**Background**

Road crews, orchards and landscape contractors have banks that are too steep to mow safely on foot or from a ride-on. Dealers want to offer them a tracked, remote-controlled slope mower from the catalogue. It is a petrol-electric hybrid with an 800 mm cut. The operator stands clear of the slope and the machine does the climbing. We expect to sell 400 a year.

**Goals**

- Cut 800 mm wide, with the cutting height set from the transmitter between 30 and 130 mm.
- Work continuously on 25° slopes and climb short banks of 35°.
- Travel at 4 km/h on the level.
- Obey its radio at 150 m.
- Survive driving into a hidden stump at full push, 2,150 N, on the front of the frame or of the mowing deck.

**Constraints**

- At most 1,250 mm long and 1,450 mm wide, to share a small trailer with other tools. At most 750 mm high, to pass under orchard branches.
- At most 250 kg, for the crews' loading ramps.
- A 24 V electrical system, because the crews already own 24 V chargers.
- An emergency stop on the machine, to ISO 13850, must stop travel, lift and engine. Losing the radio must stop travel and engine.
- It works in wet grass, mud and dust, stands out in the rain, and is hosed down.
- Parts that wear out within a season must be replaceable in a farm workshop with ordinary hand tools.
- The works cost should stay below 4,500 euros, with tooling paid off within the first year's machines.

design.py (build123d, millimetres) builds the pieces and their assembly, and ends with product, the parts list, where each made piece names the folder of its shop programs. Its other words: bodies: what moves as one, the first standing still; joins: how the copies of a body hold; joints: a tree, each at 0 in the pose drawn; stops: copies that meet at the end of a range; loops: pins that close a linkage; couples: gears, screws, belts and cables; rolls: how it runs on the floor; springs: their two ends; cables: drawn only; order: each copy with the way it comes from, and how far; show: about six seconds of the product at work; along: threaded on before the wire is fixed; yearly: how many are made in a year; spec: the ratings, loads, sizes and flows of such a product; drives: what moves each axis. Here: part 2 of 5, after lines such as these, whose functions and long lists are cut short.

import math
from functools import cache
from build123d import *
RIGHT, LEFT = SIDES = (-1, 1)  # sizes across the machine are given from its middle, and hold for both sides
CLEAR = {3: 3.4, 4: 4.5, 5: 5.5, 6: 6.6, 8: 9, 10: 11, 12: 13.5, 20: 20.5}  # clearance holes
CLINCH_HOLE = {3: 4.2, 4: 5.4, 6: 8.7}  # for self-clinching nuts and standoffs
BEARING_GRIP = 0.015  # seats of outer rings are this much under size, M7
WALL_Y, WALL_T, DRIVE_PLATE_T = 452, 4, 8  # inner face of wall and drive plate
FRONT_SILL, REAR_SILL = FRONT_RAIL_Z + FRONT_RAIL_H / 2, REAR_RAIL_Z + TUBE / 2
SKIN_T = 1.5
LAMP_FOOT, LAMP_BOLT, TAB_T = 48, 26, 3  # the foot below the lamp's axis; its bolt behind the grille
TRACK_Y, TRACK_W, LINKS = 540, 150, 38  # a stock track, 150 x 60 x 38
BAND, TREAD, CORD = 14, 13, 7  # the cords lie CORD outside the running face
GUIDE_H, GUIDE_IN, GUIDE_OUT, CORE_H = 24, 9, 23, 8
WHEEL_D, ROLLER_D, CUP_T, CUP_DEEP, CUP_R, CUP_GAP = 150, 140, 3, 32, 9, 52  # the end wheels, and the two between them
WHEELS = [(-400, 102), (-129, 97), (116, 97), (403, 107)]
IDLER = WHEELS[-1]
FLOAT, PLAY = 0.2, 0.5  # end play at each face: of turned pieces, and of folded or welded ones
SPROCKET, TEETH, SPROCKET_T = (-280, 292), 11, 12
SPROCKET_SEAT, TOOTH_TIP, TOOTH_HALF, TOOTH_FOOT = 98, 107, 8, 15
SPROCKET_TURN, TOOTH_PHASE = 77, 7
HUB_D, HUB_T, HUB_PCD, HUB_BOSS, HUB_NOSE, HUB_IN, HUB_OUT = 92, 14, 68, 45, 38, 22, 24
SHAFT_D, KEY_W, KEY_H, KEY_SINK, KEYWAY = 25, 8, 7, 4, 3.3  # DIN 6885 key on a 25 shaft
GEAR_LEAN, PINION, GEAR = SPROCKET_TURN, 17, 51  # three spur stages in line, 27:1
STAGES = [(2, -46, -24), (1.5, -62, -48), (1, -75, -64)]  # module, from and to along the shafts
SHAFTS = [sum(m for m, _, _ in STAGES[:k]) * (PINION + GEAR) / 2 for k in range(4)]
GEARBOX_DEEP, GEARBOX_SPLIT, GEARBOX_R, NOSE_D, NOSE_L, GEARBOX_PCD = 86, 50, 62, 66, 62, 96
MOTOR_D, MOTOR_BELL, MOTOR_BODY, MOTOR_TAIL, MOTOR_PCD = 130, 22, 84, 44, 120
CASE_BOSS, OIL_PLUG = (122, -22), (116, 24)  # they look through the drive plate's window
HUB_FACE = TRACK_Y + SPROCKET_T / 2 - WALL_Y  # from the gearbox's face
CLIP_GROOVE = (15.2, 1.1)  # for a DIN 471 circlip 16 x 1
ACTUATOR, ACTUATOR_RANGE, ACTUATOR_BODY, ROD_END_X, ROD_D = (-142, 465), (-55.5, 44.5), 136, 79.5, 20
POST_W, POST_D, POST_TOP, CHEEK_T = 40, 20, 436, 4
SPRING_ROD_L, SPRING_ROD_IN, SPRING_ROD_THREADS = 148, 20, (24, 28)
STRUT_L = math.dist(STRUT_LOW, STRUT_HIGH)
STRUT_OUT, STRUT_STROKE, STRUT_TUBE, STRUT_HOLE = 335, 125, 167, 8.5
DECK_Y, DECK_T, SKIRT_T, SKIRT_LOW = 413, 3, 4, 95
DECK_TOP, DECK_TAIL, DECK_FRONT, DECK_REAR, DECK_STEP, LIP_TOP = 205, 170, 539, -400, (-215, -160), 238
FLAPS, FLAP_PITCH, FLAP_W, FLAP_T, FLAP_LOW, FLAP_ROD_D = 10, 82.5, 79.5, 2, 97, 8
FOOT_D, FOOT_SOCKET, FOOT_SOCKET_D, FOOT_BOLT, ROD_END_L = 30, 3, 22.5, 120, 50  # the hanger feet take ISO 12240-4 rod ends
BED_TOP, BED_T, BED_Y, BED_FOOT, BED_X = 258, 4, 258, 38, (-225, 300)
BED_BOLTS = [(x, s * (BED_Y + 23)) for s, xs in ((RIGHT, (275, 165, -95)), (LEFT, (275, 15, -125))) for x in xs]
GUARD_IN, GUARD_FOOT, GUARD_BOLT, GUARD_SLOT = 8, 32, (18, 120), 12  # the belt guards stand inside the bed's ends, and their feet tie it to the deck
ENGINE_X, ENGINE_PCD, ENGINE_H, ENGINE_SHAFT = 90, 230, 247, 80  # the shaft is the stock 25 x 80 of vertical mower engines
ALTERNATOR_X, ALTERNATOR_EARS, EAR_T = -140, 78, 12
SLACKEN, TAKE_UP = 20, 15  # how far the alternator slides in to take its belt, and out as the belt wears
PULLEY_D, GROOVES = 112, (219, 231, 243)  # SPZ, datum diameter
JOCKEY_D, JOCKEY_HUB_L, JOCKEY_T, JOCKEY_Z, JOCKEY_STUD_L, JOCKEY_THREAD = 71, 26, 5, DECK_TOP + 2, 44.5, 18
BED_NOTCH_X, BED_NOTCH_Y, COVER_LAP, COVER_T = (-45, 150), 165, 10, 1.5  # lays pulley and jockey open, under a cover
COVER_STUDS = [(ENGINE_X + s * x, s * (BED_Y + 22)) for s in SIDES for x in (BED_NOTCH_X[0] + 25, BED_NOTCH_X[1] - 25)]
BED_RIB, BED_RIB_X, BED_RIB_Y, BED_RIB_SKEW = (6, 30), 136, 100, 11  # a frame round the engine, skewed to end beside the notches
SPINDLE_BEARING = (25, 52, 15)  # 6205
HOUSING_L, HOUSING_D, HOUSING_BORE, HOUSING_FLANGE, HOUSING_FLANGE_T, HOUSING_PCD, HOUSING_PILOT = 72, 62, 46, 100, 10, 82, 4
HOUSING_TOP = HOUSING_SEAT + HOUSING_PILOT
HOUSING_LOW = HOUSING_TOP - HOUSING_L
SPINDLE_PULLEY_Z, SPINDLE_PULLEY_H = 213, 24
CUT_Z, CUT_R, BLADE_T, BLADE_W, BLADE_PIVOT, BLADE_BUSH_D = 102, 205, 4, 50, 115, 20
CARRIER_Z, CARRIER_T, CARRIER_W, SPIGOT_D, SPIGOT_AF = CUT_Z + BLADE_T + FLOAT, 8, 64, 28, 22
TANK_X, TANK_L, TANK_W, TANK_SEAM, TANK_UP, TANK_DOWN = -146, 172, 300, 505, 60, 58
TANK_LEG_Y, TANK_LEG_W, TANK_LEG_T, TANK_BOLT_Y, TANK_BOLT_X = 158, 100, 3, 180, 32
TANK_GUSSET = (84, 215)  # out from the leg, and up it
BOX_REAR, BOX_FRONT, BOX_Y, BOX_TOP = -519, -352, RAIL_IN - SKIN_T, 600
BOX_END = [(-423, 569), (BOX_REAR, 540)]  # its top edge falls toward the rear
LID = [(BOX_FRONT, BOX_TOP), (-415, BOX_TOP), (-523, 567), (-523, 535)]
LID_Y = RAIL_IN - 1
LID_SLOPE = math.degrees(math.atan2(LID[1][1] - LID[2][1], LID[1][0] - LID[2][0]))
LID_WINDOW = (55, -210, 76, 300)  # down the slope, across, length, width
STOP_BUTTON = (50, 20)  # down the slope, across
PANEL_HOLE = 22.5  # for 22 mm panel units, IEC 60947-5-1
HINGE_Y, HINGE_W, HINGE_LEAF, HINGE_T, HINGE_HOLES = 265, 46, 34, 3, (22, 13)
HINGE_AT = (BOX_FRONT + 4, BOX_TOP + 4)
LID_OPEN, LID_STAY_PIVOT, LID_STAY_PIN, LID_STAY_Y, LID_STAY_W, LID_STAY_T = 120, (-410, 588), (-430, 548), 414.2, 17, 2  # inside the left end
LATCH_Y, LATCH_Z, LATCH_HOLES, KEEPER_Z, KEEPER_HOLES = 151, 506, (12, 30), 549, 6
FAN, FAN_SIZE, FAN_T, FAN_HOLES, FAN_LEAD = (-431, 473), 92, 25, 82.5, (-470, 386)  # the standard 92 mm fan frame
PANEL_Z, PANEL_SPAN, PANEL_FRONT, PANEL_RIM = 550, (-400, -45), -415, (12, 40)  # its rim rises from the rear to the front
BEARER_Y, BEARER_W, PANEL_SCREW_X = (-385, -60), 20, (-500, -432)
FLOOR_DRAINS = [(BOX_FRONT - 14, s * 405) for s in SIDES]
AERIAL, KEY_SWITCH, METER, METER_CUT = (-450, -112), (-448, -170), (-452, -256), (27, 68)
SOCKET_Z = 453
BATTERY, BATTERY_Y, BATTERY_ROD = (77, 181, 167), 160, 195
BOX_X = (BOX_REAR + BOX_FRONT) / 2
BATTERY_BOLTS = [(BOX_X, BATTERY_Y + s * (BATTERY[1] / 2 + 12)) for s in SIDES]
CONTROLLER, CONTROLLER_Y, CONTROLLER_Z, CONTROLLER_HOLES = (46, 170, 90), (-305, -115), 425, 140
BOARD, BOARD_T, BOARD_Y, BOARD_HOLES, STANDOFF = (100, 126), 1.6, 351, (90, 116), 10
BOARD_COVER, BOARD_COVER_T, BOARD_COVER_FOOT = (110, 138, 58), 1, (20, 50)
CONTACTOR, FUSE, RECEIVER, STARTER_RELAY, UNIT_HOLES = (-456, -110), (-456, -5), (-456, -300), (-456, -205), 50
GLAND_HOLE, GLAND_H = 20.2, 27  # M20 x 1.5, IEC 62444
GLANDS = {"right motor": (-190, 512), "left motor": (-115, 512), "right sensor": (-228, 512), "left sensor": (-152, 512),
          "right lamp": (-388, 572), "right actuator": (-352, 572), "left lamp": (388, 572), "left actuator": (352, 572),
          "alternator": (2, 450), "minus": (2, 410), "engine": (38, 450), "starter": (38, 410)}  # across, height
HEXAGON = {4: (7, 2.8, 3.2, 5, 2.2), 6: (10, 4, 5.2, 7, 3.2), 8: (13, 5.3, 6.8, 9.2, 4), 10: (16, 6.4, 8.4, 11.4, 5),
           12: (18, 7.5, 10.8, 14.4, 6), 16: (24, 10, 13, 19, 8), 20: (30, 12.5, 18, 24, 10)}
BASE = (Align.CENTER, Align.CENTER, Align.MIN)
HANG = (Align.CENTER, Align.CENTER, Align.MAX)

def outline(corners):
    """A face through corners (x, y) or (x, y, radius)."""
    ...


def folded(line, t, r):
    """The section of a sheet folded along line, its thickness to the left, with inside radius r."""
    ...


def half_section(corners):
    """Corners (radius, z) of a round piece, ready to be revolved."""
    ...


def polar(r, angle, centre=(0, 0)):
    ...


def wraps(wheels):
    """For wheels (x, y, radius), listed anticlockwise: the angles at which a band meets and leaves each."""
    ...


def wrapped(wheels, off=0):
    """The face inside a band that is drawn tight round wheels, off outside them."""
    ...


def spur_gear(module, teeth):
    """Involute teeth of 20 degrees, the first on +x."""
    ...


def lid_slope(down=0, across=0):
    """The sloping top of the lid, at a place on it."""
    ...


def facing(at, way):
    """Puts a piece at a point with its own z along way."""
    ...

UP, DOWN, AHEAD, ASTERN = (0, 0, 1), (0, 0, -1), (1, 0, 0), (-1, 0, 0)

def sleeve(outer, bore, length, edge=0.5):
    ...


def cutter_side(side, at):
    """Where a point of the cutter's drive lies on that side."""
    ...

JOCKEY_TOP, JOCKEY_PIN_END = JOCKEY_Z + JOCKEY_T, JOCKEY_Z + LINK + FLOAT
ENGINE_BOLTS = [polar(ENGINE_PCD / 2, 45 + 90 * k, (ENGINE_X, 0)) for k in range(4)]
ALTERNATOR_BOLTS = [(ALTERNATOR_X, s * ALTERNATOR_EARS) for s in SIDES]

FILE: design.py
def make_engine_bed():
    low, out = DECK_TOP + BED_T, BED_Y + BED_FOOT
    with BuildPart() as bed:
        extrude(Plane.YZ.offset(BED_X[0]) * folded([(out, low), (BED_Y, low), (BED_Y, BED_TOP), (-BED_Y, BED_TOP), (-BED_Y, low), (-out, low)], BED_T, BED_T),
                BED_X[1] - BED_X[0])
        with BuildSketch():
            with Locations(*BED_BOLTS, *ENGINE_BOLTS):
                Circle(CLEAR[8] / 2)
            with Locations((ENGINE_X, 0)):
                Circle(30.25)
            with Locations(((SLACKEN - TAKE_UP) / 2, 0)):  # the slots tension the alternator's belt
                with Locations((ALTERNATOR_X, 0)):
                    SlotCenterToCenter(SLACKEN + TAKE_UP, 36)
                with Locations(*ALTERNATOR_BOLTS):
                    SlotCenterToCenter(SLACKEN + TAKE_UP + CLEAR[8], CLEAR[8])
            with Locations(*[cutter_side(s, (sum(BED_NOTCH_X) / 2, DECK_Y)) for s in SIDES]):
                RectangleRounded(BED_NOTCH_X[1] - BED_NOTCH_X[0], 2 * (DECK_Y - BED_NOTCH_Y), 10)
        extrude(amount=BED_TOP, mode=Mode.SUBTRACT)
    return bed.part


def make_bed_cross_rib():  # with the side ribs it stiffens the bed under the engine
    with BuildPart() as rib:
        Box(2 * (BED_Y - 4), *BED_RIB, align=BASE)
    return rib.part


SKEW = math.radians(BED_RIB_SKEW)
SIDE_RIB_L = 2 * BED_RIB_X - BED_RIB[0] / math.cos(SKEW)


def make_bed_side_rib():
    half, t = SIDE_RIB_L / 2, BED_RIB[0] / 2
    with BuildPart() as rib:
        extrude(outline([(a * half + b * t * math.tan(SKEW), b * t) for a, b in ((-1, -1), (1, -1), (1, 1), (-1, 1))]), BED_RIB[1])
    return rib.part


def make_belt_cover():
    top, foot = BED_TOP + COVER_T, DECK_TOP + COVER_T
    with BuildPart() as cover:
        extrude(Plane.YZ.offset(BED_NOTCH_X[0] + 1) * folded([(BED_Y + BED_FOOT, foot), (BED_Y + COVER_T, foot), (BED_Y + COVER_T, top), (BED_NOTCH_Y - COVER_LAP, top)], COVER_T, COVER_T),
                BED_NOTCH_X[1] - BED_NOTCH_X[0] - 2)
        with Locations(*[(x - ENGINE_X, y) for x, y in COVER_STUDS[2:]]):
            Hole(CLEAR[6] / 2)
    return cover.part


def belt_guard(deck):
    """Closes an end of the bed, and stands with a bolted foot on the deck at that height."""
    with BuildPart() as guard:
        extrude(Plane.XZ * folded([(0, BED_TOP - BED_T), (0, deck), (GUARD_FOOT, deck)], FLAP_T, FLAP_T), BED_Y - BED_T, both=True)
        fillet(guard.edges().filter_by(Axis.X).group_by(Axis.Z)[-1], BED_T + 1)
        with BuildSketch(Plane.XY.offset(deck)):
            with Locations(*[(GUARD_BOLT[0], s * GUARD_BOLT[1]) for s in SIDES]):
                SlotOverall(GUARD_SLOT, CLEAR[8])
        extrude(amount=FLAP_T, mode=Mode.SUBTRACT)
    return guard.part


def make_front_belt_guard():
    return belt_guard(DECK_TOP)


def make_rear_belt_guard():
    return belt_guard(DECK_TAIL)


def make_tank_leg():
    high, out = TANK_SEAM - 2 - BED_TOP, TANK_BOLT_Y - TANK_LEG_Y
    with BuildPart() as leg:
        extrude(Plane.YZ * folded([(out + 12, high), (0, high), (0, 0), (out + 12, 0)], TANK_LEG_T, TANK_LEG_T), TANK_LEG_W / 2, both=True)
        with Locations(*[(s * TANK_BOLT_X, out, high) for s in SIDES]):
            Hole(CLEAR[6] / 2, TANK_LEG_T)
    return leg.part


def make_tank_gusset():  # braces a leg sideways
    (out, high), t, foot = TANK_GUSSET, TANK_LEG_T, TANK_BOLT_Y - TANK_LEG_Y + 12 - TANK_LEG_T + PLAY
    with BuildPart() as gusset:
        extrude(outline([(0, t + 6), (6, t), (foot, t), (foot, 0), (out, 0), (out, 8), (8, high), (0, high)]), t)
    return gusset.part


def make_spindle_housing():
    seat, wide = SPINDLE_BEARING[1] - BEARING_GRIP, SPINDLE_BEARING[2]
    r, R, F = seat / 2, HOUSING_D / 2, HOUSING_FLANGE / 2
    face = HOUSING_L - HOUSING_PILOT
    under = face - HOUSING_FLANGE_T
    with BuildPart() as housing:
        revolve(half_section([(r + 0.7, 0), (R - 1, 0), (R, 1), (R, under), (F - 0.5, under), (F, under + 0.5), (F, face - 0.5), (F - 0.5, face), (R, face),
                              (R, HOUSING_L - 1), (R - 1, HOUSING_L), (r + 0.7, HOUSING_L), (r, HOUSING_L - 0.7), (r, HOUSING_L - wide),
                              (HOUSING_BORE / 2, HOUSING_L - wide), (HOUSING_BORE / 2, wide), (r, wide), (r, 0.7)]))
        with PolarLocations(HOUSING_PCD / 2, 4, 45):
            Hole(CLEAR[8] / 2)
    return housing.part


SPINDLE_END = SPINDLE_PULLEY_Z + SPINDLE_PULLEY_H - 0.5
SPINDLE_KEY_Z, SHORT_KEY = SPINDLE_PULLEY_Z + 11, 20


def make_spindle_shaft():
    low, seat, r, top = CARRIER_Z + 0.5, CARRIER_Z + CARRIER_T, SHAFT_D / 2, SPINDLE_END
    with BuildPart() as shaft:
        revolve(half_section([(0, low + 33), (5.1, low + 30), (5.1, low + 25), (6, low + 25), (6, low), (SPIGOT_D / 2 - 0.5, low), (SPIGOT_D / 2, low + 0.5),
                              (SPIGOT_D / 2, seat), (19.5, seat), (20, seat + 0.5), (20, HOUSING_LOW - 3), (16, HOUSING_LOW - 3), (16, HOUSING_LOW), (r, HOUSING_LOW),
                              (r, top - 1), (r - 1, top), (5, top), (5, top - 20), (4.25, top - 20), (4.25, top - 25), (0, top - 27.5)]))
        with Locations(*[(0, s * (SPIGOT_AF / 2 + 5), seat) for s in SIDES]):  # two flats drive the carrier
            Box(SPIGOT_D, 10, CARRIER_T, align=HANG, mode=Mode.SUBTRACT)
        with BuildSketch(Plane.YZ.offset(r - KEY_SINK)):
            with Locations((0, SPINDLE_KEY_Z)):
                SlotOverall(SHORT_KEY, KEY_W, rotation=90)
        extrude(amount=KEY_SINK, mode=Mode.SUBTRACT)
    return shaft.part


def make_spindle_spacer():
    return sleeve(32, 25.2, HOUSING_L - 2 * SPINDLE_BEARING[2])


def make_pulley_spacer():
    return sleeve(32, 25.2, SPINDLE_PULLEY_Z - HOUSING_TOP)


def make_blade_carrier():
    with BuildPart() as carrier:
        extrude(wrapped([(-BLADE_PIVOT, 0, 22), (0, 0, CARRIER_W / 2)]), CARRIER_T)
        extrude(wrapped([(BLADE_PIVOT, 0, 22), (0, 0, CARRIER_W / 2)]), CARRIER_T)
        with BuildSketch():
            Circle(SPIGOT_D / 2 + 0.1)
            Rectangle(2 * SPIGOT_D, SPIGOT_AF + 0.2, mode=Mode.INTERSECT)
            with GridLocations(2 * BLADE_PIVOT, 0, 2, 1):
                Circle(5.15)
        extrude(amount=CARRIER_T, mode=Mode.SUBTRACT)
    return carrier.part


BLADE_TIP, BLADE_EDGE, BEVEL = CUT_R - BLADE_PIVOT, 25, 25


def blade_outline():
    half = BLADE_W / 2
    with BuildSketch() as blank:
        add(outline([(-20, -half + 9, 12), (BLADE_EDGE - 8, -half + 9), (BLADE_EDGE, -half), (BLADE_TIP, -half), (BLADE_TIP, half), (BLADE_EDGE, half),
                     (BLADE_EDGE - 8, half - 9), (-20, half - 9, 12)]))
        Circle(BLADE_BUSH_D / 2 + 0.15, mode=Mode.SUBTRACT)
    return blank.sketch


def make_blade():
    half, run = BLADE_W / 2, BLADE_T / math.tan(math.radians(BEVEL))
    with BuildPart() as blade:
        extrude(blade_outline(), BLADE_T)
        for s in SIDES:  # both edges are ground
            extrude(Plane.YZ.offset(BLADE_EDGE - 8) * outline([(s * half, 0), (s * half, BLADE_T), (s * (half - run), BLADE_T)]), BLADE_TIP, mode=Mode.SUBTRACT)
    return blade.part


BUSH_FLANGE, BUSH_FLANGE_D, COUNTERSINK = 4, 30, 22.4  # the head of an ISO 10642 M10 screw lies flush in it


def make_blade_bush():
    R, r, sink, top = BUSH_FLANGE_D / 2, BLADE_BUSH_D / 2, COUNTERSINK / 2, BUSH_FLANGE + BLADE_T + 2 * FLOAT
    with BuildPart() as bush:
        revolve(half_section([(sink, 0), (R - 0.5, 0), (R, 0.5), (R, BUSH_FLANGE), (r, BUSH_FLANGE), (r, top - 0.3), (r - 0.3, top), (5.1, top), (5.1, sink - 5.1)]))
    return bush.part


# Electrical box

BOX_LIP = LID[2][1] + (BOX_REAR - LID[2][0]) * math.tan(math.radians(LID_SLOPE)) - SKIN_T / math.cos(math.radians(LID_SLOPE))
STANDOFFS = [(BOX_X + a * BOARD_HOLES[0] / 2, BOARD_Y + b * BOARD_HOLES[1] / 2) for a in SIDES for b in SIDES]
UNIT_SCREWS = [(x, y + s * UNIT_HOLES / 2) for x, y in (CONTACTOR, FUSE, RECEIVER, STARTER_RELAY) for s in SIDES]
BOARD_COVER_Y = BOX_Y - PLAY - BOARD_COVER[1] / 2
BOARD_STUDS = [(BOX_X + s * (BOARD_COVER[0] + BOARD_COVER_FOOT[0] + 2) / 2, BOARD_COVER_Y) for s in SIDES]
PANEL_SCREWS = [(x, y) for y in BEARER_Y for x in PANEL_SCREW_X]
CONTROLLER_SCREWS = [(y + s * CONTROLLER_HOLES / 2, CONTROLLER_Z) for y in CONTROLLER_Y for s in SIDES]
HINGE_SCREWS = [s * HINGE_Y + d * HINGE_HOLES[1] for s in SIDES for d in SIDES]
LATCH_RIVETS = [(s * LATCH_Y, LATCH_Z - d) for s in SIDES for d in LATCH_HOLES]
KEEPER_RIVETS = [(s * LATCH_Y + d * KEEPER_HOLES, KEEPER_Z + 3) for s in SIDES for d in SIDES]


def make_box_shell():
    with BuildPart() as shell:
        extrude(Plane.XZ * folded([(BOX_REAR, BOX_LIP), (BOX_REAR, REAR_SILL), (BOX_FRONT - SKIN_T, REAR_SILL)], SKIN_T, SKIN_T), BOX_Y, both=True)
        with BuildSketch(Plane.XY.offset(REAR_SILL)):
            for spots, d in ((BATTERY_BOLTS, CLEAR[6]), (STANDOFFS, CLINCH_HOLE[3]), (UNIT_SCREWS, CLEAR[4]), (BOARD_STUDS, 4), (FLOOR_DRAINS, 6)):
                with Locations(*spots):
                    Circle(d / 2)
        extrude(amount=SKIN_T, mode=Mode.SUBTRACT)
        with BuildSketch(Plane.YZ.offset(BOX_REAR)):
            with Locations((0, SOCKET_Z)):
                Circle(PANEL_HOLE / 2)
            with Locations(*LATCH_RIVETS):
                Circle(1.6)
            with Locations((sum(PANEL_SPAN) / 2, PANEL_Z - SKIN_T)):  # the switch panel drains through this notch, behind the lid's skirt
                Rectangle(PANEL_SPAN[1] - PANEL_SPAN[0] + 2 * PLAY, BOX_TOP - PANEL_Z, align=(Align.CENTER, Align.MIN))
        extrude(amount=SKIN_T, mode=Mode.SUBTRACT)
    return shell.part


def make_box_front():
    with BuildPart() as front:
        with BuildSketch():
            with Locations((0, (REAR_SILL + BOX_TOP - SKIN_T - 1) / 2)):
                Rectangle(2 * BOX_Y, BOX_TOP - SKIN_T - 1 - REAR_SILL)
            for spots, d in ((GLANDS.values(), GLAND_HOLE), (CONTROLLER_SCREWS, CLEAR[4]), ([(y, BOX_TOP - HINGE_HOLES[0]) for y in HINGE_SCREWS], CLINCH_HOLE[4])):
                with Locations(*spots):
                    Circle(d / 2, mode=Mode.SUBTRACT)
        extrude(amount=SKIN_T)
    return front.part


def box_end_outline():
    return outline([(BOX_REAR, REAR_SILL, 3), (BOX_FRONT, REAR_SILL), (BOX_FRONT, BOX_END[0][1]), *BOX_END])


def make_fan_end():
    with BuildPart() as end:
        extrude(box_end_outline(), SKIN_T)
        with Locations(FAN):
            Hole(FAN_SIZE / 2 - 3)
            with GridLocations(FAN_HOLES, FAN_HOLES, 2, 2):
                Hole(CLEAR[4] / 2)
        with Locations(FAN_LEAD):
            Hole(5)
    return end.part


def make_vent_end():  # lets the fan's air out through a filter
    with BuildPart() as end:
        extrude(box_end_outline(), SKIN_T)
        with Locations(FAN):
            Hole(FAN_SIZE / 2 - 3)
            with GridLocations(FAN_HOLES, FAN_HOLES, 2, 2):
                Hole(CLINCH_HOLE[4] / 2)
        with Locations(LID_STAY_PIN):
            Hole(CLINCH_HOLE[6] / 2)
    return end.part


def make_switch_panel():  # a tray: rain that comes through the lid's window runs out over its rear edge; its two corners are welded shut
    (right, left), (low, high) = PANEL_SPAN, PANEL_RIM
    corner = 2 * SKIN_T
    with BuildPart() as panel:
        extrude(Plane.YZ.offset(BOX_REAR) * folded([(right, high), (right, 0), (left, 0), (left, high)], SKIN_T, SKIN_T), PANEL_FRONT - corner - BOX_REAR)
        extrude(Plane.XZ.offset(-right - corner) * folded([(BOX_REAR, 0), (PANEL_FRONT, 0), (PANEL_FRONT, high)], SKIN_T, SKIN_T), right - left + 2 * corner)
        extrude(Plane.XZ * outline([(BOX_REAR, low), (PANEL_FRONT - corner, high), (BOX_REAR, high)]), BOX_Y, mode=Mode.SUBTRACT)
        with BuildSketch():
            with Locations(AERIAL, KEY_SWITCH):
                Circle(PANEL_HOLE / 2)
            with Locations(METER):
                Rectangle(*METER_CUT)
            with Locations(*PANEL_SCREWS):
                Circle(CLEAR[4] / 2)
        extrude(amount=SKIN_T, mode=Mode.SUBTRACT)
    return panel.part


def make_panel_bearer():
    with BuildPart() as bearer:
        with Locations((BOX_X, 0)):
            Box(BOX_FRONT - BOX_REAR - 2 * SKIN_T, BEARER_W, TAB_T, align=BASE)
        with Locations(*[(x, 0) for x in PANEL_SCREW_X]):
            Hole(CLINCH_HOLE[4] / 2)
    return bearer.part


def make_board_cover():  # a roof over the board; the leads leave by its inboard end
    (wide, long, high), (reach, foot), t = BOARD_COVER, BOARD_COVER_FOOT, BOARD_COVER_T
    half = [(wide / 2 + reach, t), (wide / 2, t), (wide / 2, high)]
    with BuildPart() as cover:
        extrude(Plane.XZ * folded(half + [(-x, z) for x, z in half[::-1]], t, t), long / 2, both=True)
        with Locations(*[(0, s * (long + foot) / 2) for s in SIDES]):
            Box(2 * wide, long, 2 * t, align=BASE, mode=Mode.SUBTRACT)
        with Locations(*[(x - BOX_X, 0) for x, _ in BOARD_STUDS]):
            Hole(CLEAR[4] / 2)
    return cover.part


def make_lid():
    with BuildPart() as lid:
        extrude(Plane.XZ * folded(LID, SKIN_T, SKIN_T), LID_Y, both=True)
        with BuildSketch(lid_slope()):
            with Locations((-LID_WINDOW[0], LID_WINDOW[1])):
                RectangleRounded(*LID_WINDOW[2:], 4)
            with Locations((-STOP_BUTTON[0], STOP_BUTTON[1])):
                Circle(PANEL_HOLE / 2)
        extrude(amount=-SKIN_T, mode=Mode.SUBTRACT)
        with Locations(*[(BOX_FRONT - HINGE_HOLES[0], y, BOX_TOP) for y in HINGE_SCREWS]):
            Hole(CLINCH_HOLE[4] / 2)
        with Locations(*[facing((LID[2][0], y, z), ASTERN) for y, z in KEEPER_RIVETS]):
            Hole(1.6, SKIN_T)
    return lid.part


def make_lid_cheek():
    drop, rear = SKIN_T / math.cos(math.radians(LID_SLOPE)), BOX_REAR + 11
    under = LID[2][1] + (rear - LID[2][0]) * math.tan(math.radians(LID_SLOPE)) - drop
    with BuildPart() as cheek:
        extrude(outline([(BOX_FRONT - 4, BOX_END[0][1] - 4), (BOX_FRONT - 4, BOX_TOP - SKIN_T), (LID[1][0] + 0.25, BOX_TOP - SKIN_T, 3), (rear, under),
                         (rear, BOX_END[1][1] + 2), (BOX_END[0][0], BOX_END[0][1] - 4)]), SKIN_T)
        with Locations(LID_STAY_PIVOT):  # behind the hoop
            Hole(3)
    return cheek.part


def bearing(start, end):
    return math.degrees(math.atan2(end[1] - start[1], end[0] - start[0]))


LID_STAY_LEAN = bearing(LID_STAY_PIVOT, LID_STAY_PIN)


def make_lid_stay():  # the end of its slot meets the pin when the lid is open
    opened = polar(math.dist(HINGE_AT, LID_STAY_PIVOT), bearing(HINGE_AT, LID_STAY_PIVOT) - LID_OPEN, HINGE_AT)
    near, far = round(math.dist(LID_STAY_PIVOT, LID_STAY_PIN)) - 4, math.dist(opened, LID_STAY_PIN) - (CLEAR[6] - 6) / 2
    with BuildPart() as stay:
        with BuildSketch():
            SlotCenterPoint((far / 2, 0), (far, 0), LID_STAY_W)
            Circle(CLEAR[6] / 2, mode=Mode.SUBTRACT)
            SlotCenterPoint(((near + far) / 2, 0), (far, 0), CLEAR[6], mode=Mode.SUBTRACT)
        extrude(amount=LID_STAY_T)
    return stay.part


def make_battery_bar():
    span = BATTERY_BOLTS[1][1] - BATTERY_BOLTS[0][1]
    with BuildPart() as bar:
        with BuildSketch():
            RectangleRounded(34, span + 22, 6)
            with GridLocations(0, span, 1, 2):
                Circle(CLEAR[6] / 2, mode=Mode.SUBTRACT)
        extrude(amount=WALL_T)
    return bar.part


def make_battery_stop():  # embraces one end of the two batteries
    half, seat, bolt = (BOX_FRONT - BOX_REAR) / 2 - 2 * SKIN_T, BATTERY[0] + 2 * PLAY, BATTERY_BOLTS[1][1] - BATTERY_Y - BATTERY[1] / 2
    with BuildPart() as stop:
        extrude(outline([(-half, -12), (-seat, -12), (-seat, PLAY), (seat, PLAY), (seat, -12), (half, -12), (half, 22, 3), (-half, 22, 3)]), TAB_T)
        with Locations((0, bolt)):
            Hole(CLEAR[6] / 2)
    return stop.part


def make_control_board():
    with BuildPart() as board:
        Box(*BOARD, BOARD_T, align=BASE)
        with GridLocations(*BOARD_HOLES, 2, 2):
            Hole(1.6)
    return board.part


# Standard parts

def hexagon(af, high):
    with BuildPart() as head:
        with BuildSketch():
            RegularPolygon(af / 2, 6, major_radius=False)
        extrude(amount=high)
        revolve(half_section([(0, 0), (af / 2, 0), (0.6 * af, 0.07 * af), (0.6 * af, high - 0.07 * af), (af / 2, high), (0, high)]), mode=Mode.INTERSECT)
    return head.part


@cache
def make_bolt(d, length, plain=0):
    """ISO 4017; with a plain shank of that length, ISO 4014."""
    r = d / 2
    shank = [(r - 0.02, 0), (r - 0.02, -plain), (r, -plain)] if plain else [(r, 0)]
    with BuildPart() as bolt:
        add(hexagon(*HEXAGON[d][:2]))
        revolve(half_section([(0, 0), *shank, (r, 0.6 - length), (r - 0.6, -length), (0, -length)]))
    return bolt.part


def socket_screw(head, d, length, key, deep):
    """A screw with a head of corners (radius, z), from its top down to the shank."""
    with BuildPart() as screw:
        revolve(half_section([(0, head[0][1]), *head, (d / 2, 1 - length), (d / 2 - 1, -length), (0, -length)]))
        with BuildSketch(Plane.XY.offset(head[0][1])):
            RegularPolygon(key / 2, 6, major_radius=False)
        extrude(amount=-deep, mode=Mode.SUBTRACT)
    return screw.part


def make_low_head_screw():  # M12 x 25; the track runs 6 from its head
    return socket_screw([(8, 3), (10.5, 1.5), (10.5, 0), (6, 0)], 12, 25, 6, 3.5)


def make_countersunk_screw():  # ISO 10642 M10 x 30
    return socket_screw([(COUNTERSINK / 2, 0), (5, 5 - COUNTERSINK / 2)], 10, 30, 6, 3.6)


@cache
def make_coach_bolt():  # ISO 8678 M8 x 30, with a short square neck
    with BuildPart() as bolt:
        with BuildSketch(Plane.XZ):
            with BuildLine():
                Polyline((0, 4.8), (0, -30), (3.4, -30), (4, -29.4), (4, 0), (9.1, 0), (9.1, 0.8))
                TangentArc((0, 4.8), (9.1, 0.8), tangent=(1, 0))
            make_face()
        revolve()
        Box(8.2, 8.2, 2.7, align=HANG)
    return bolt.part


@cache
def make_nut(d, kind="plain"):
    af, _, high, locked, thin = HEXAGON[d]
    with BuildPart() as nut:
        add(hexagon(af, thin if kind == "thin" else high))
        if kind == "lock":
            with Locations((0, 0, high)):
                Cone(0.47 * af, 0.4 * af, locked - high, align=BASE)
        Hole(d / 2)
    return nut.part

def make_castle_nut():  # DIN 935 M16 x 1.5
    af, _, high, crown, _ = HEXAGON[16]
    with BuildPart() as nut:
        add(hexagon(af, high))
        Cylinder(11, crown, align=BASE)
        Hole(8)
        for angle in (0, 60, 120):
            with Locations((0, 0, high)):
                Box(af, 4.5, crown, rotation=(0, 0, angle), align=BASE, mode=Mode.SUBTRACT)
    return nut.part


def make_split_pin():  # ISO 1234 4 x 40, its legs bent apart
    with BuildPart() as pin:
        Cylinder(1.85, 26, align=HANG)
        with Locations((0, 0, 2.6)):
            Torus(2.6, 1.1, rotation=(0, 90, 0))
        for s in SIDES:
            extrude(Plane.YZ * outline([(0, -24), (s * 1.8, -24), (s * 10, -35), (s * 8.6, -36), (0, -25.5)]), 1.4, both=True)
    return pin.part


@cache
def make_ring(outer, bore, high):
    """A washer, a plain bush or the ring of a ball bearing."""
    with BuildPart() as ring:
        Cylinder(outer / 2, high, align=BASE)
        Hole(bore / 2)
    return ring.part


def make_inner_ring(bore, outer, wide):
    return make_ring(bore + 0.32 * (outer - bore), bore, wide)


@cache
def make_outer_ring(bore, outer, wide):
    """With its balls and seals."""
    r, land = (bore + 0.32 * (outer - bore)) / 2 + 0.05, outer / 2 - 0.16 * (outer - bore)
    with BuildPart() as ring:
        revolve(half_section([(r, 0.3), (land, 0.3), (land, 0), (outer / 2, 0), (outer / 2, wide), (land, wide), (land, wide - 0.3), (r, wide - 0.3)]))
    return ring.part


def make_circlip():  # DIN 471 16 x 1
    with BuildPart() as clip:
        Cylinder(10.2, 1, align=BASE)
        Hole(CLIP_GROOVE[0] / 2)
        Box(11, 3, 2, align=(Align.MIN, Align.CENTER, Align.MIN), mode=Mode.SUBTRACT)
    return clip.part


@cache
def make_key(length):  # DIN 6885 A 8 x 7, lying along z on a 25 shaft
    with BuildPart() as key:
        with BuildSketch(Plane.YZ.offset(SHAFT_D / 2 - KEY_SINK)):
            SlotOverall(length, KEY_W, rotation=90)
        extrude(amount=KEY_H)
    return key.part


def key_seat(z, length):
    with BuildSketch(Plane.YZ.offset(SHAFT_D / 2 - KEY_SINK)) as seat:
        with Locations((0, z)):
            SlotOverall(length, KEY_W, rotation=90)
    return seat.sketch


@cache
def make_stud(d, length):
    with BuildPart() as stud:
        Cylinder(d / 2, length, align=HANG)
        chamfer(stud.edges().filter_by(GeomType.CIRCLE), 0.6)
    return stud.part


@cache
def make_clinch_stud(d, length):
    with BuildPart() as stud:
        Cylinder(d / 2, length, align=BASE)
        chamfer(stud.edges().sort_by(Axis.Z)[-1], 0.6)
    return stud.part


@cache
def make_pan_screw(d, length):  # ISO 7045
    R, high = {3: (2.8, 2.4), 4: (4, 3.1)}[d]
    with BuildPart() as screw:
        revolve(half_section([(0, -length), (d / 2 - 0.4, -length), (d / 2, 0.4 - length), (d / 2, 0), (R, 0), (R, 0.45 * high), (0.6 * R, high), (0, high)]))
        for angle in (0, 90):
            with Locations((0, 0, high)):
                Box(R, 0.2 * d, high / 2, rotation=(0, 0, angle), align=HANG, mode=Mode.SUBTRACT)
    return screw.part


@cache
def make_rivet(d, grip):
    R, high = 0.875 * d, 0.6 * d
    ball = (R * R + high * high) / (2 * high)
    with BuildPart() as rivet:
        with Locations((0, 0, high - ball), (0, 0, ball - high - grip)):
            Sphere(ball)
        with Locations((0, 0, -grip / 2)):
            Box(4 * d, 4 * d, grip, mode=Mode.SUBTRACT)
        Cylinder(d / 2, grip, align=HANG)
    return rivet.part


def make_clinch_nut(d):
    R, high = {4: (3.95, 2), 6: (5.5, 4)}[d]
    with BuildPart() as nut:
        Cylinder(R, high, align=BASE)
        Cylinder(CLINCH_HOLE[d] / 2, 0.9, align=HANG)
        Hole(d / 2)
    return nut.part


def make_rod_end():  # ISO 12240-4, female M12
    with BuildPart() as end:
        Cylinder(15, 12, rotation=(90, 0, 0))
        revolve(half_section([(0, -10), (6, -10), (8.75, -22), (8.75, -44), (0, -44)]))
        with Locations((0, 0, -ROD_END_L)):
            add(hexagon(19, 6.5))
            Cylinder(6, 24, align=BASE, mode=Mode.SUBTRACT)
        Sphere(11.15, rotation=(90, 0, 0), mode=Mode.SUBTRACT)
    return end.part


def make_rod_end_ball():
    with BuildPart() as ball:
        Sphere(11.1)
        Box(30, 30, 16, mode=Mode.INTERSECT)
        Hole(6.02)
    return ball.part


def make_grommet(hole, bore):
    r, R = hole / 2, hole / 2 + 1.5
    with BuildPart() as grommet:
        revolve(half_section([(bore / 2, -2), (R, -2, 1), (R, 0), (r, 0), (r, SKIN_T), (R, SKIN_T), (R, SKIN_T + 2, 1), (bore / 2, SKIN_T + 2)]))
    return grommet.part


def make_gland():  # body, seal and dome nut as one
    with BuildPart() as gland:
        revolve(half_section([(0, -8), (9.3, -8), (10, -7.3), (10, 0), (10.6, 0), (10.6, 8), (12, 8), (12, GLAND_H, 4), (0, GLAND_H)]))
        add(hexagon(25, 6.5))
        with Locations((0, 0, 7.5)):
            add(hexagon(25, 10))
        Hole(6.5)
    return gland.part


def make_gland_nut():
    with BuildPart() as nut:
        add(hexagon(26, 6))
        Hole(10)
    return nut.part


# Rubber track 150 x 60 x 38, as it lies on its wheels

TRACK_WHEELS = [(*SPROCKET, SPROCKET_SEAT), (*WHEELS[0], WHEEL_D / 2), (*WHEELS[2], ROLLER_D / 2), (*IDLER, WHEEL_D / 2)]


def track_places(shift):
    """A plane on the running face for each link, shift pitches on from a tooth of the sprocket: x along the track, z outward."""
    runs = []
    for k, ((x, y, r), (a, b)) in enumerate(zip(TRACK_WHEELS, wraps(TRACK_WHEELS))):
        following = TRACK_WHEELS[(k + 1) % len(TRACK_WHEELS)]
        runs.append((math.radians(b - a) * (r + CORD), (x, y), r, a, b))
        runs.append((math.dist(polar(r, b, (x, y)), polar(following[2], b, following[:2])), (x, y), r, b, b))
    length = sum(run[0] for run in runs)
    first = math.radians((SPROCKET_TURN + TOOTH_PHASE + 360 / TEETH - runs[0][3]) % 360) * (SPROCKET_SEAT + CORD)
    places = []
    for k in range(LINKS):
        along = (first + (k + shift) * length / LINKS) % length
        for run, centre, r, a, b in runs:
            if along <= run:
                break
            along -= run
        angle = a + (b - a) * along / run
        at = polar(along * (a == b), angle + 90, polar(r, angle, centre))
        places.append(Plane((*at, 0), x_dir=(*polar(1, angle + 90), 0), z_dir=(*polar(1, angle), 0)))
    return places


def tread_outline(grow):
    bar, arm, boss, wide = 6 + grow, 22 + 0.7 * grow, 14 + grow, 8 + grow / 2
    half = [(bar, -arm), (bar, -wide - 3), (boss, -wide), (boss, wide), (bar, wide + 3), (bar, arm)]
    return outline(half + [(-x, -y) for x, y in half])


def make_track():
    with BuildPart() as tread:
        loft([Plane.XY.offset(BAND - 4) * tread_outline(12), Plane.XY.offset(BAND + TREAD) * tread_outline(0)], ruled=True)
    with BuildPart() as core:  # the steel core between two teeth, with its two guide horns
        extrude(Plane.XZ * outline([(-12, 3), (12, 3), (8, -CORE_H), (-8, -CORE_H)]), GUIDE_IN + 1, both=True)
        for s in SIDES:
            extrude(Plane.XZ.offset(s * (GUIDE_IN + GUIDE_OUT) / 2) * outline([(-17, 3), (17, 3), (8, -GUIDE_H), (-8, -GUIDE_H)]), (GUIDE_OUT - GUIDE_IN) / 2, both=True)
    with BuildPart() as track:
        extrude(wrapped(TRACK_WHEELS, BAND), TRACK_W / 2, both=True)
        extrude(wrapped(TRACK_WHEELS, BAND + 2), 9, both=True)
        extrude(wrapped(TRACK_WHEELS), TRACK_W / 2, both=True, mode=Mode.SUBTRACT)
        add([place * Pos(0, s * 44) * tread.part for place in track_places(0.5) for s in SIDES])
        add([place * core.part for place in track_places(0.5)])
        with Locations(*[place.offset(2) for place in track_places(0)]):  # pockets for the teeth
            Box(34, 2 * GUIDE_IN - 2, 16, mode=Mode.SUBTRACT)
        split(bisect_by=Plane.XZ, keep=Keep.BOTTOM)  # the tread lies flat on the floor
    return track.part


# Gear motor: z runs outboard from the face that it is bolted by, x toward the motor

MOTOR_AT = SHAFTS[3]
GEARBOX_LOBES = [(0, 0, GEARBOX_R), (MOTOR_AT, 0, 52)]
GEARBOX_ROOM = [(0, 0, GEARBOX_R - 6), (MOTOR_AT, 0, 30)]
ROOM_LOW, ROOM_HIGH = STAGES[2][1] - 1, STAGES[0][2] + 2
OUTPUT_BEARING, OUTPUT_BEARINGS_Z, MOTOR_BEARING = (30, 55, 13), (-16, NOSE_L - 22), (17, 35, 10)
MOTOR_FACE = -GEARBOX_DEEP
BODY_END = MOTOR_FACE - MOTOR_BELL - MOTOR_BODY
MOTOR_BEARINGS_Z = (MOTOR_FACE - 12, BODY_END - 12)
MOTOR_SCREWS = [polar(MOTOR_PCD / 2, angle) for angle in (-90, 90)]
HUB_KEY, HUB_KEY_Z = 32, HUB_FACE
NUT_FACE = HUB_FACE + HUB_OUT + 3
SPLIT_PIN_Z = NUT_FACE + 15.5


def make_gearbox_case():
    with BuildPart() as case:
        extrude(wrapped(GEARBOX_LOBES), -GEARBOX_SPLIT)
        fillet(case.edges().group_by(Axis.Z)[-1], 4)
        revolve(half_section([(0, 0), (NOSE_D / 2, 0), (NOSE_D / 2, 12), (NOSE_D / 2 - 2, NOSE_L, 2), (0, NOSE_L)]))
        with Locations(CASE_BOSS):
            Cone(22, 19, 11, align=BASE)
        with Locations(OIL_PLUG):
            Cylinder(11, 4, align=BASE)
        extrude(Plane.XY.offset(ROOM_HIGH) * wrapped(GEARBOX_ROOM), -GEARBOX_SPLIT, mode=Mode.SUBTRACT)
        Hole(OUTPUT_BEARING[1] / 2)
        with Locations(*[(x, 0, ROOM_HIGH) for x in SHAFTS[1:3]]):
            Cylinder(7.55, 13, align=BASE, mode=Mode.SUBTRACT)
        with PolarLocations(GEARBOX_PCD / 2, 4, 45):
            Cylinder(5, 20, align=HANG, mode=Mode.SUBTRACT)
    return case.part


def make_oil_plug():
    with BuildPart() as plug:
        with Locations((*OIL_PLUG, 4)):
            Cylinder(8, 4, align=BASE)
        with BuildSketch(Plane.XY.offset(8)):
            with Locations(OIL_PLUG):
                RegularPolygon(3, 6, major_radius=False)
        extrude(amount=-3, mode=Mode.SUBTRACT)
    return plug.part


def make_output_seal():  # its lip is drawn as it is before the shaft spreads it
    r, R = OUTPUT_BEARING[0] / 2, OUTPUT_BEARING[1] / 2
    with BuildPart() as seal:
        revolve(half_section([(R, 0), (R, 7), (r + 1.5, 7), (r + 1.5, 5), (r - 0.5, 2), (r + 1.5, 0.4), (r + 2.5, 0.4), (r + 2.5, 5), (R - 2.5, 5), (R - 2.5, 0)]))
    return seal.part


def make_gearbox_cover():
    with BuildPart() as cover:
        extrude(Plane.XY.offset(-GEARBOX_SPLIT) * wrapped(GEARBOX_LOBES), GEARBOX_SPLIT - GEARBOX_DEEP)
        fillet(cover.edges().group_by(Axis.Z)[0], 4)
        extrude(Plane.XY.offset(ROOM_LOW) * wrapped(GEARBOX_ROOM), GEARBOX_SPLIT, mode=Mode.SUBTRACT)
        with Locations(*[(x, 0, ROOM_LOW) for x in SHAFTS[1:3]]):
            Cylinder(7.55, 7, align=HANG, mode=Mode.SUBTRACT)
        with Locations((MOTOR_AT, 0)):
            Hole(10)
    return cover.part


def make_output_shaft():
    module, low, high = STAGES[0]
    seat, r = HUB_FACE - HUB_IN, SHAFT_D / 2 - 0.01
    with BuildPart() as shaft:
        extrude(Plane.XY.offset(low) * spur_gear(module, GEAR), high - low)
        revolve(half_section([(0, high), (18, high), (18, OUTPUT_BEARINGS_Z[0] - 0.1), (14.97, OUTPUT_BEARINGS_Z[0] - 0.1), (14.97, seat), (r, seat), (r, NUT_FACE - 4),
                              (8, NUT_FACE - 4), (8, NUT_FACE + 21), (7, NUT_FACE + 22), (0, NUT_FACE + 22)]))
        extrude(key_seat(HUB_KEY_Z, HUB_KEY), KEY_H, mode=Mode.SUBTRACT)
        with Locations(Plane.YZ.shift_origin((0, 0, SPLIT_PIN_Z))):
            Cylinder(2, 20, mode=Mode.SUBTRACT)
    return shaft.part


def countershaft(stage):
    """The pinion of one stage and the wheel of the next on one shaft."""
    with BuildPart() as shaft:
        with Locations((0, 0, ROOM_LOW - 6.8)):
            Cylinder(7.5, ROOM_HIGH - ROOM_LOW + 19.6, align=BASE)
        for (module, low, high), teeth in ((STAGES[stage], PINION), (STAGES[stage + 1], GEAR)):
            extrude(Plane.XY.offset(low) * spur_gear(module, teeth), high - low)
    return shaft.part


def make_slow_countershaft():
    return countershaft(0)


def make_fast_countershaft():
    return countershaft(1)


def make_motor_rotor():
    module, low, high = STAGES[2]
    with BuildPart() as rotor:
        extrude(Plane.XY.offset(low) * spur_gear(module, PINION), high - low)
        revolve(half_section([(0, low), (7, low), (7, MOTOR_FACE), (8.47, MOTOR_FACE), (8.47, MOTOR_BEARINGS_Z[0] - 0.1), (11, MOTOR_BEARINGS_Z[0] - 0.1),
                              (11, BODY_END + 72), (31, BODY_END + 72), (31, BODY_END + 12), (11, BODY_END + 12), (11, BODY_END - 1.9), (8.47, BODY_END - 1.9),
                              (8.47, BODY_END - 17), (38, BODY_END - 17), (38, BODY_END - 21), (0, BODY_END - 21)]))  # it ends in the brake's disc
    return rotor.part


def make_motor_stator():
    with BuildPart() as stator:
        with Locations((0, 0, BODY_END + 12)):
            Cylinder(55, 60, align=BASE)
        Hole(31.6)
        with PolarLocations(42, 12):
            Box(14, 9, 1000, mode=Mode.SUBTRACT)
    return stator.part


def make_motor_body():
    with BuildPart() as body:
        with BuildSketch(Plane.XY.offset(BODY_END)):
            Circle(MOTOR_D / 2 - 6)
            with PolarLocations(MOTOR_D / 2 - 4, 30):
                Rectangle(8, 5)
            Circle(55, mode=Mode.SUBTRACT)
        extrude(amount=MOTOR_BODY)
    return body.part


def make_motor_flange():
    R, back = MOTOR_D / 2 - 6, MOTOR_FACE - MOTOR_BELL
    with BuildPart() as flange:
        with Locations(*[(*at, back) for at in MOTOR_SCREWS]):
            Cylinder(6.5, MOTOR_BELL, align=BASE)
        revolve(half_section([(10, MOTOR_FACE), (R - 3, MOTOR_FACE), (R, MOTOR_FACE - 3), (R, back), (55, back), (55, MOTOR_FACE - 12), (17.5, MOTOR_FACE - 12),
                              (17.5, MOTOR_FACE - 2), (10, MOTOR_FACE - 2)]))
    return flange.part


def make_motor_screw():  # the head of a tie screw
    with BuildPart() as screw:
        Cylinder(5, 6, align=BASE)
        with BuildSketch(Plane.XY.offset(6)):
            RegularPolygon(2.5, 6, major_radius=False)
        extrude(amount=-3.5, mode=Mode.SUBTRACT)
    return screw.part


def make_motor_bell():
    R, end = MOTOR_D / 2 + 1, BODY_END - MOTOR_TAIL
    with BuildPart() as bell:
        revolve(half_section([(17.5, BODY_END), (R, BODY_END), (R, BODY_END - 14), (R - 12, end, 8), (0, end), (0, end + 4), (45, end + 4), (45, BODY_END - 14),
                              (10, BODY_END - 14), (10, BODY_END - 12), (17.5, BODY_END - 12)]))
    return bell.part


def make_motor_brake():  # spring applied, lifted by its coil
    with BuildPart() as brake:
        with Locations((0, 0, BODY_END - MOTOR_TAIL + 4)):
            Cylinder(42, MOTOR_TAIL - 25.3, align=BASE)
        Hole(14)
    return brake.part


# Lift actuator and gas spring: x runs from the rear pin

ACTUATOR_MOTOR = 35
ROD_REACH = ROD_END_X - ACTUATOR[0]


def make_actuator_housing():  # the screw, nut and end switches inside it are left out
    back, seam, front, collar, cap = 16, 30, 39, 58, ACTUATOR_BODY - 10
    corners = [(a * 13.5, b * 11.5) for a in SIDES for b in SIDES]
    with BuildPart() as housing:
        for start, end, less in ((back, seam, 0), (seam, seam + 0.8, 1.2), (seam + 0.8, front, 0)):  # gear case in two halves
            with BuildSketch(Plane.YZ.offset(start)):
                with Locations((0, ACTUATOR_MOTOR / 2 + 1)):
                    RectangleRounded(42 - less, ACTUATOR_MOTOR + 40 - less, 9)
            extrude(amount=end - start)
        with BuildSketch(Plane.YZ.offset(front)):  # the tube's collar
            RectangleRounded(39, 34, 4)
        extrude(amount=collar - front)
        for start, end, more in ((collar, cap, 0), (cap, ACTUATOR_BODY, 1)):  # tube and end cap, with a screw channel at each corner
            with BuildSketch(Plane.YZ.offset(start)):
                RectangleRounded(32 + 2 * more, 28 + 2 * more, 6)
                with Locations(*corners):
                    Circle(4.5 + more)
            extrude(amount=end - start)
        with Locations(*[facing((ACTUATOR_BODY, *at), AHEAD) for at in corners], *[facing((back, y, z), ASTERN) for y in (-14, 14) for z in (ACTUATOR_MOTOR - 12, ACTUATOR_MOTOR + 14)]):
            Cone(2.8, 2, 2, align=BASE)  # screw heads
        revolve(Plane.XY.offset(ACTUATOR_MOTOR + 1) * outline([(front, 0), (front, 19.5), (cap, 19.5, 3), (cap, 9), (ACTUATOR_BODY - 1, 9, 5), (ACTUATOR_BODY - 1, 0)]),
                Axis((0, 0, ACTUATOR_MOTOR + 1), AHEAD))  # motor
        with Locations(facing((back, 0, ACTUATOR_MOTOR + 3), ASTERN)):  # cable gland
            Cylinder(6, 12, align=BASE)
        extrude(Plane.XZ * wrapped([(0, 0, 10), (14, 0, 10)]), POST_D / 2 - 1, both=True)
        with Locations(Plane.XZ):
            Hole(4.1)
        with Locations(facing((18, 0, 0), AHEAD)):
            Cylinder(ROD_D / 2 + 0.05, ACTUATOR_BODY, align=BASE, mode=Mode.SUBTRACT)
    return housing.part


def make_actuator_rod():
    with BuildPart() as rod:
        with Locations(facing((ROD_REACH, 0, 0), AHEAD)):
            Cylinder(ROD_D / 2, ROD_REACH - 18 + ACTUATOR_RANGE[0], align=HANG)
            Cylinder(ROD_D / 2 + 0.75, 24, align=HANG)  # its end piece
            Cylinder(6, SPRING_ROD_IN, align=HANG, mode=Mode.SUBTRACT)
    return rod.part


def strut_eye(x, way):
    with BuildSketch(Plane.XZ) as eye:
        with Locations((x, 0)):
            Circle(8)
            with Locations((way * 10, 0)):
                Rectangle(20, 10)
            Circle(4.05, mode=Mode.SUBTRACT)
    return eye.sketch


def make_strut_tube():
    with BuildPart() as tube:
        extrude(strut_eye(0, 1), 5, both=True)
        with Locations(facing((20, 0, 0), AHEAD)):
            Cylinder(9, STRUT_TUBE, align=BASE)
        with Locations(facing((24, 0, 0), AHEAD)):
            Cylinder(4.05, STRUT_TUBE, align=BASE, mode=Mode.SUBTRACT)
    return tube.part


def make_strut_rod():
    with BuildPart() as rod:
        extrude(strut_eye(STRUT_L, -1), 5, both=True)
        with Locations(facing((STRUT_L - 20, 0, 0), AHEAD)):
            Cylinder(4, STRUT_OUT - STRUT_STROKE - 44, align=HANG)
    return rod.part


# Engine, alternator, belts and tank: z runs up from the bed

CRANK_END, ENGINE_PULLEY_Z, ENGINE_PULLEY_H, PULLEY_RECESS = BED_TOP - ENGINE_SHAFT, 210, 42, 12
ENGINE_KEY_Z = ENGINE_PULLEY_Z + 26
SHROUD_Z, SUMP_H, PUMP = 125, 34, (-118, 0, 98)


def make_crankcase():
    with BuildPart() as case:
        revolve(half_section([(0, -BED_T), (30, -BED_T), (30, 0), (90, 0), (94, SUMP_H), (116, SUMP_H), (116, 62), (124, 62), (124, 72), (116, 72), (110, SHROUD_Z), (0, SHROUD_Z)]))
        for angle in (45, 135):  # four feet
            extrude(wrapped([(*polar(s * ENGINE_PCD / 2, angle), 12) for s in SIDES]), SUMP_H)
        with Locations(facing(PUMP, AHEAD)):
            Cylinder(22, 14, align=BASE)
        with Locations((165, 0, 78)):  # cylinder with its fins, head and rocker cover
            Box(170, 84, 84)
            with Locations((10, 0, 0)):
                with GridLocations(12, 0, 10, 1):
                    Box(4, 124, 90)
        with BuildSketch(Plane.YZ.offset(250)):
            with Locations((0, 78)):
                RectangleRounded(116, 88, 16)
        extrude(amount=42, taper=8)
        with Locations((-30, 128, SUMP_H)):  # starter
            Cylinder(33, SHROUD_Z - SUMP_H, align=BASE)
        with Locations((170, 0, 95)):  # carburettor and exhaust port
            Box(44, 290, 30)
        with Locations(Location((-45, -95, 60), (24, -11, 0))):  # oil filler
            Cylinder(11, 140, align=BASE)
        revolve(half_section([(0, 16), (80, 16), (100, 60), (100, SHROUD_Z - 14), (0, SHROUD_Z - 14)]), mode=Mode.SUBTRACT)
        Hole(SHAFT_D / 2 + 0.05)
        with PolarLocations(ENGINE_PCD / 2, 4, 45):
            Cylinder(4, 20, align=BASE, mode=Mode.SUBTRACT)
    return case.part


def make_crankshaft():
    end, r = CRANK_END - BED_TOP, SHAFT_D / 2 - 0.01
    with BuildPart() as shaft:
        revolve(half_section([(0, end + 24), (5, end + 24), (5, end), (r, end), (r, 16.2), (60, 16.2), (60, 40), (r, 40), (r, 86), (60, 86), (60, SHROUD_Z - 14.2),
                              (r, SHROUD_Z - 14.2), (r, SHROUD_Z + 12), (100, SHROUD_Z + 12), (100, SHROUD_Z + 50), (0, SHROUD_Z + 50)]))  # webs and flywheel
        with Locations((0, 0, ENGINE_PULLEY_Z + ENGINE_PULLEY_H - BED_TOP)):
            Cylinder(15, 1.8, align=BASE)
        extrude(key_seat(ENGINE_KEY_Z - BED_TOP, SHORT_KEY), KEY_H, mode=Mode.SUBTRACT)
    return shaft.part


def make_fuel_pump():  # worked by the crankcase's pulses, it feeds the carburettor on any slope
    with BuildPart() as pump:
        with Locations(facing(PUMP, ASTERN)):
            Cylinder(22, 18, align=BASE)
        with Locations(*[facing((PUMP[0] - 9, 0, PUMP[2] + s * 8), (0, 1, 0)) for s in SIDES]):
            Cylinder(3, 36, align=BASE)
    return pump.part


def make_engine_spacer():  # the bolt in the shaft's end clamps the pulley through it
    return sleeve(32, 25.2, ENGINE_PULLEY_Z + PULLEY_RECESS - CRANK_END + PLAY)


def shroud_plan(z, r, nose, half):
    return Plane.XY.offset(z) * wrapped([(0, 0, r), (nose - 40, -half + 40, 40), (nose - 40, half - 40, 40)])


def make_engine_shroud():
    rows = [(SHROUD_Z, 140, 262, 118), (170, 140, 256, 116), (200, 134, 222, 108), (218, 116, 160, 92)]
    with BuildPart() as shroud:
        loft([shroud_plan(*row) for row in rows])
        loft([shroud_plan(z + dz, r - 5, nose - 8, half - 5) for (z, r, nose, half), dz in zip(rows, (3, 0, -2, -3))], mode=Mode.SUBTRACT)
        with Locations((0, 0, rows[-1][0])):  # the fan's screen
            Cone(106, 98, ENGINE_H - rows[-1][0], align=BASE)
            Cylinder(94, 2 * (ENGINE_H - rows[-1][0] - 3), mode=Mode.SUBTRACT)
        with BuildSketch(Plane.XY.offset(ENGINE_H)):
            for r in (90, 76, 62, 48, 34):
                Circle(r)
                Circle(r - 8, mode=Mode.SUBTRACT)
            for angle in range(0, 180, 30):
                Rectangle(200, 4, rotation=angle, mode=Mode.SUBTRACT)
        extrude(amount=-4, mode=Mode.SUBTRACT)
        Cylinder(60, 2 * SHROUD_Z + 20, mode=Mode.SUBTRACT)
        with Locations(Location((-45, -95, 60), (24, -11, 0))):
            Cylinder(12, 160, align=BASE, mode=Mode.SUBTRACT)
    return shroud.part


def make_air_cleaner():
    with BuildPart() as cleaner:
        with Locations((175, 145 + 46, 135)):
            Box(190, 92, 120)
        fillet(cleaner.edges(), 28)
    return cleaner.part


def make_silencer():  # its tail pipe blows out of the open right side, between long link and hoop at every height of cut
    with BuildPart() as silencer:
        with Locations((205, -145 - 42, 82)):
            Box(170, 84, 110)
        fillet(silencer.edges(), 24)
        with BuildLine(Plane.YZ.offset(146)) as pipe:
            FilletPolyline((-190, 120), (-190, 189), (-270, 210), radius=30)
        sweep(Pos(146, -190, 120) * Face(Wire.make_circle(13), [Wire.make_circle(11)]), pipe.line)
    return silencer.part


def make_oil_cap():
    with BuildPart() as cap:
        with Locations(Location((-45, -95, 60), (24, -11, 0)) * Pos(0, 0, 140)):
            Cylinder(19, 16, align=BASE)
            with PolarLocations(20, 18):
                Cylinder(2.2, 16, align=BASE, mode=Mode.SUBTRACT)
    return cap.part


def make_alternator():
    with BuildPart() as body:
        revolve(half_section([(0, 0), (62, 0), (66, 8), (66, 118), (56, 140, 8), (0, 140)]))
        with PolarLocations(66, 24, 7.5):
            with Locations((0, 0, 62)):
                Box(8, 6, 84, mode=Mode.SUBTRACT)
        extrude(wrapped([(0, -ALTERNATOR_EARS, 13), (0, ALTERNATOR_EARS, 13)]), EAR_T)
        with GridLocations(0, 2 * ALTERNATOR_EARS, 1, 2):
            Hole(CLEAR[8] / 2)
        revolve(half_section([(0, 0), (SHAFT_D / 2 + 0.05, 0), (SHAFT_D / 2 + 0.05, 24.8), (42.5, 24.8), (42.5, 105.2), (0, 105.2)]), mode=Mode.SUBTRACT)
    return body.part


def groove(z, d=PULLEY_D):
    """An SPZ groove, from its lower rim to its upper."""
    R = d / 2 + 2
    return [(R, z - 4.85), (R - 11, z - 1.05), (R - 11, z + 1.05), (R, z + 4.85)]


ALTERNATOR_PULLEY_Z = GROOVES[2] + GROOVES[0] - SPINDLE_PULLEY_Z  # its upper face
ALTERNATOR_END = ALTERNATOR_PULLEY_Z - SPINDLE_PULLEY_H + 0.5


def make_alternator_rotor():
    end, seat, r = ALTERNATOR_END - BED_TOP, ALTERNATOR_PULLEY_Z - BED_TOP, SHAFT_D / 2 - 0.01
    with BuildPart() as rotor:
        revolve(half_section([(0, end + 22), (5, end + 22), (5, end), (r, end), (r, seat), (15, seat), (15, -FLOAT), (r, -FLOAT), (r, 25), (42, 25), (42, 105), (0, 105)]))
        extrude(key_seat(end + 12, SHORT_KEY), KEY_H, mode=Mode.SUBTRACT)
    return rotor.part


def make_engine_pulley():
    R, r, rim, web = PULLEY_D / 2 + 2, SHAFT_D / 2, PULLEY_D / 2 - 14, PULLEY_RECESS + 10
    with BuildPart() as pulley:
        revolve(half_section([(rim, 0), (R, 0), *[p for z in GROOVES for p in groove(z - ENGINE_PULLEY_Z)], (R, ENGINE_PULLEY_H), (rim, ENGINE_PULLEY_H), (rim, web), (22, web),
                              (22, ENGINE_PULLEY_H), (r, ENGINE_PULLEY_H), (r, PULLEY_RECESS), (rim, PULLEY_RECESS)]))
        Box(r + KEYWAY, KEY_W, 200, align=(Align.MIN, Align.CENTER, Align.CENTER), mode=Mode.SUBTRACT)
    return pulley.part


def make_pulley():  # turned over on the left spindle and the alternator, to meet their grooves
    R, r, z = PULLEY_D / 2 + 2, SHAFT_D / 2, GROOVES[0] - SPINDLE_PULLEY_Z
    with BuildPart() as pulley:
        revolve(half_section([(r, 0), (R, 0), *groove(z), (R, 2 * z), (R - 16, 2 * z), (R - 16, z), (24, z), (24, SPINDLE_PULLEY_H), (r, SPINDLE_PULLEY_H)]))
        Box(r + KEYWAY, KEY_W, 200, align=(Align.MIN, Align.CENTER, Align.CENTER), mode=Mode.SUBTRACT)
    return pulley.part


def make_jockey_wheel():  # with its ball bearing; it is turned over on the left, to meet its belt
    R, z = JOCKEY_D / 2 + 2, GROOVES[0] - JOCKEY_TOP
    with BuildPart() as wheel:
        revolve(half_section([(9.05, z - 6), (R, z - 6), *groove(z, JOCKEY_D), (R, z + 6), (9.05, z + 6)]))
    return wheel.part
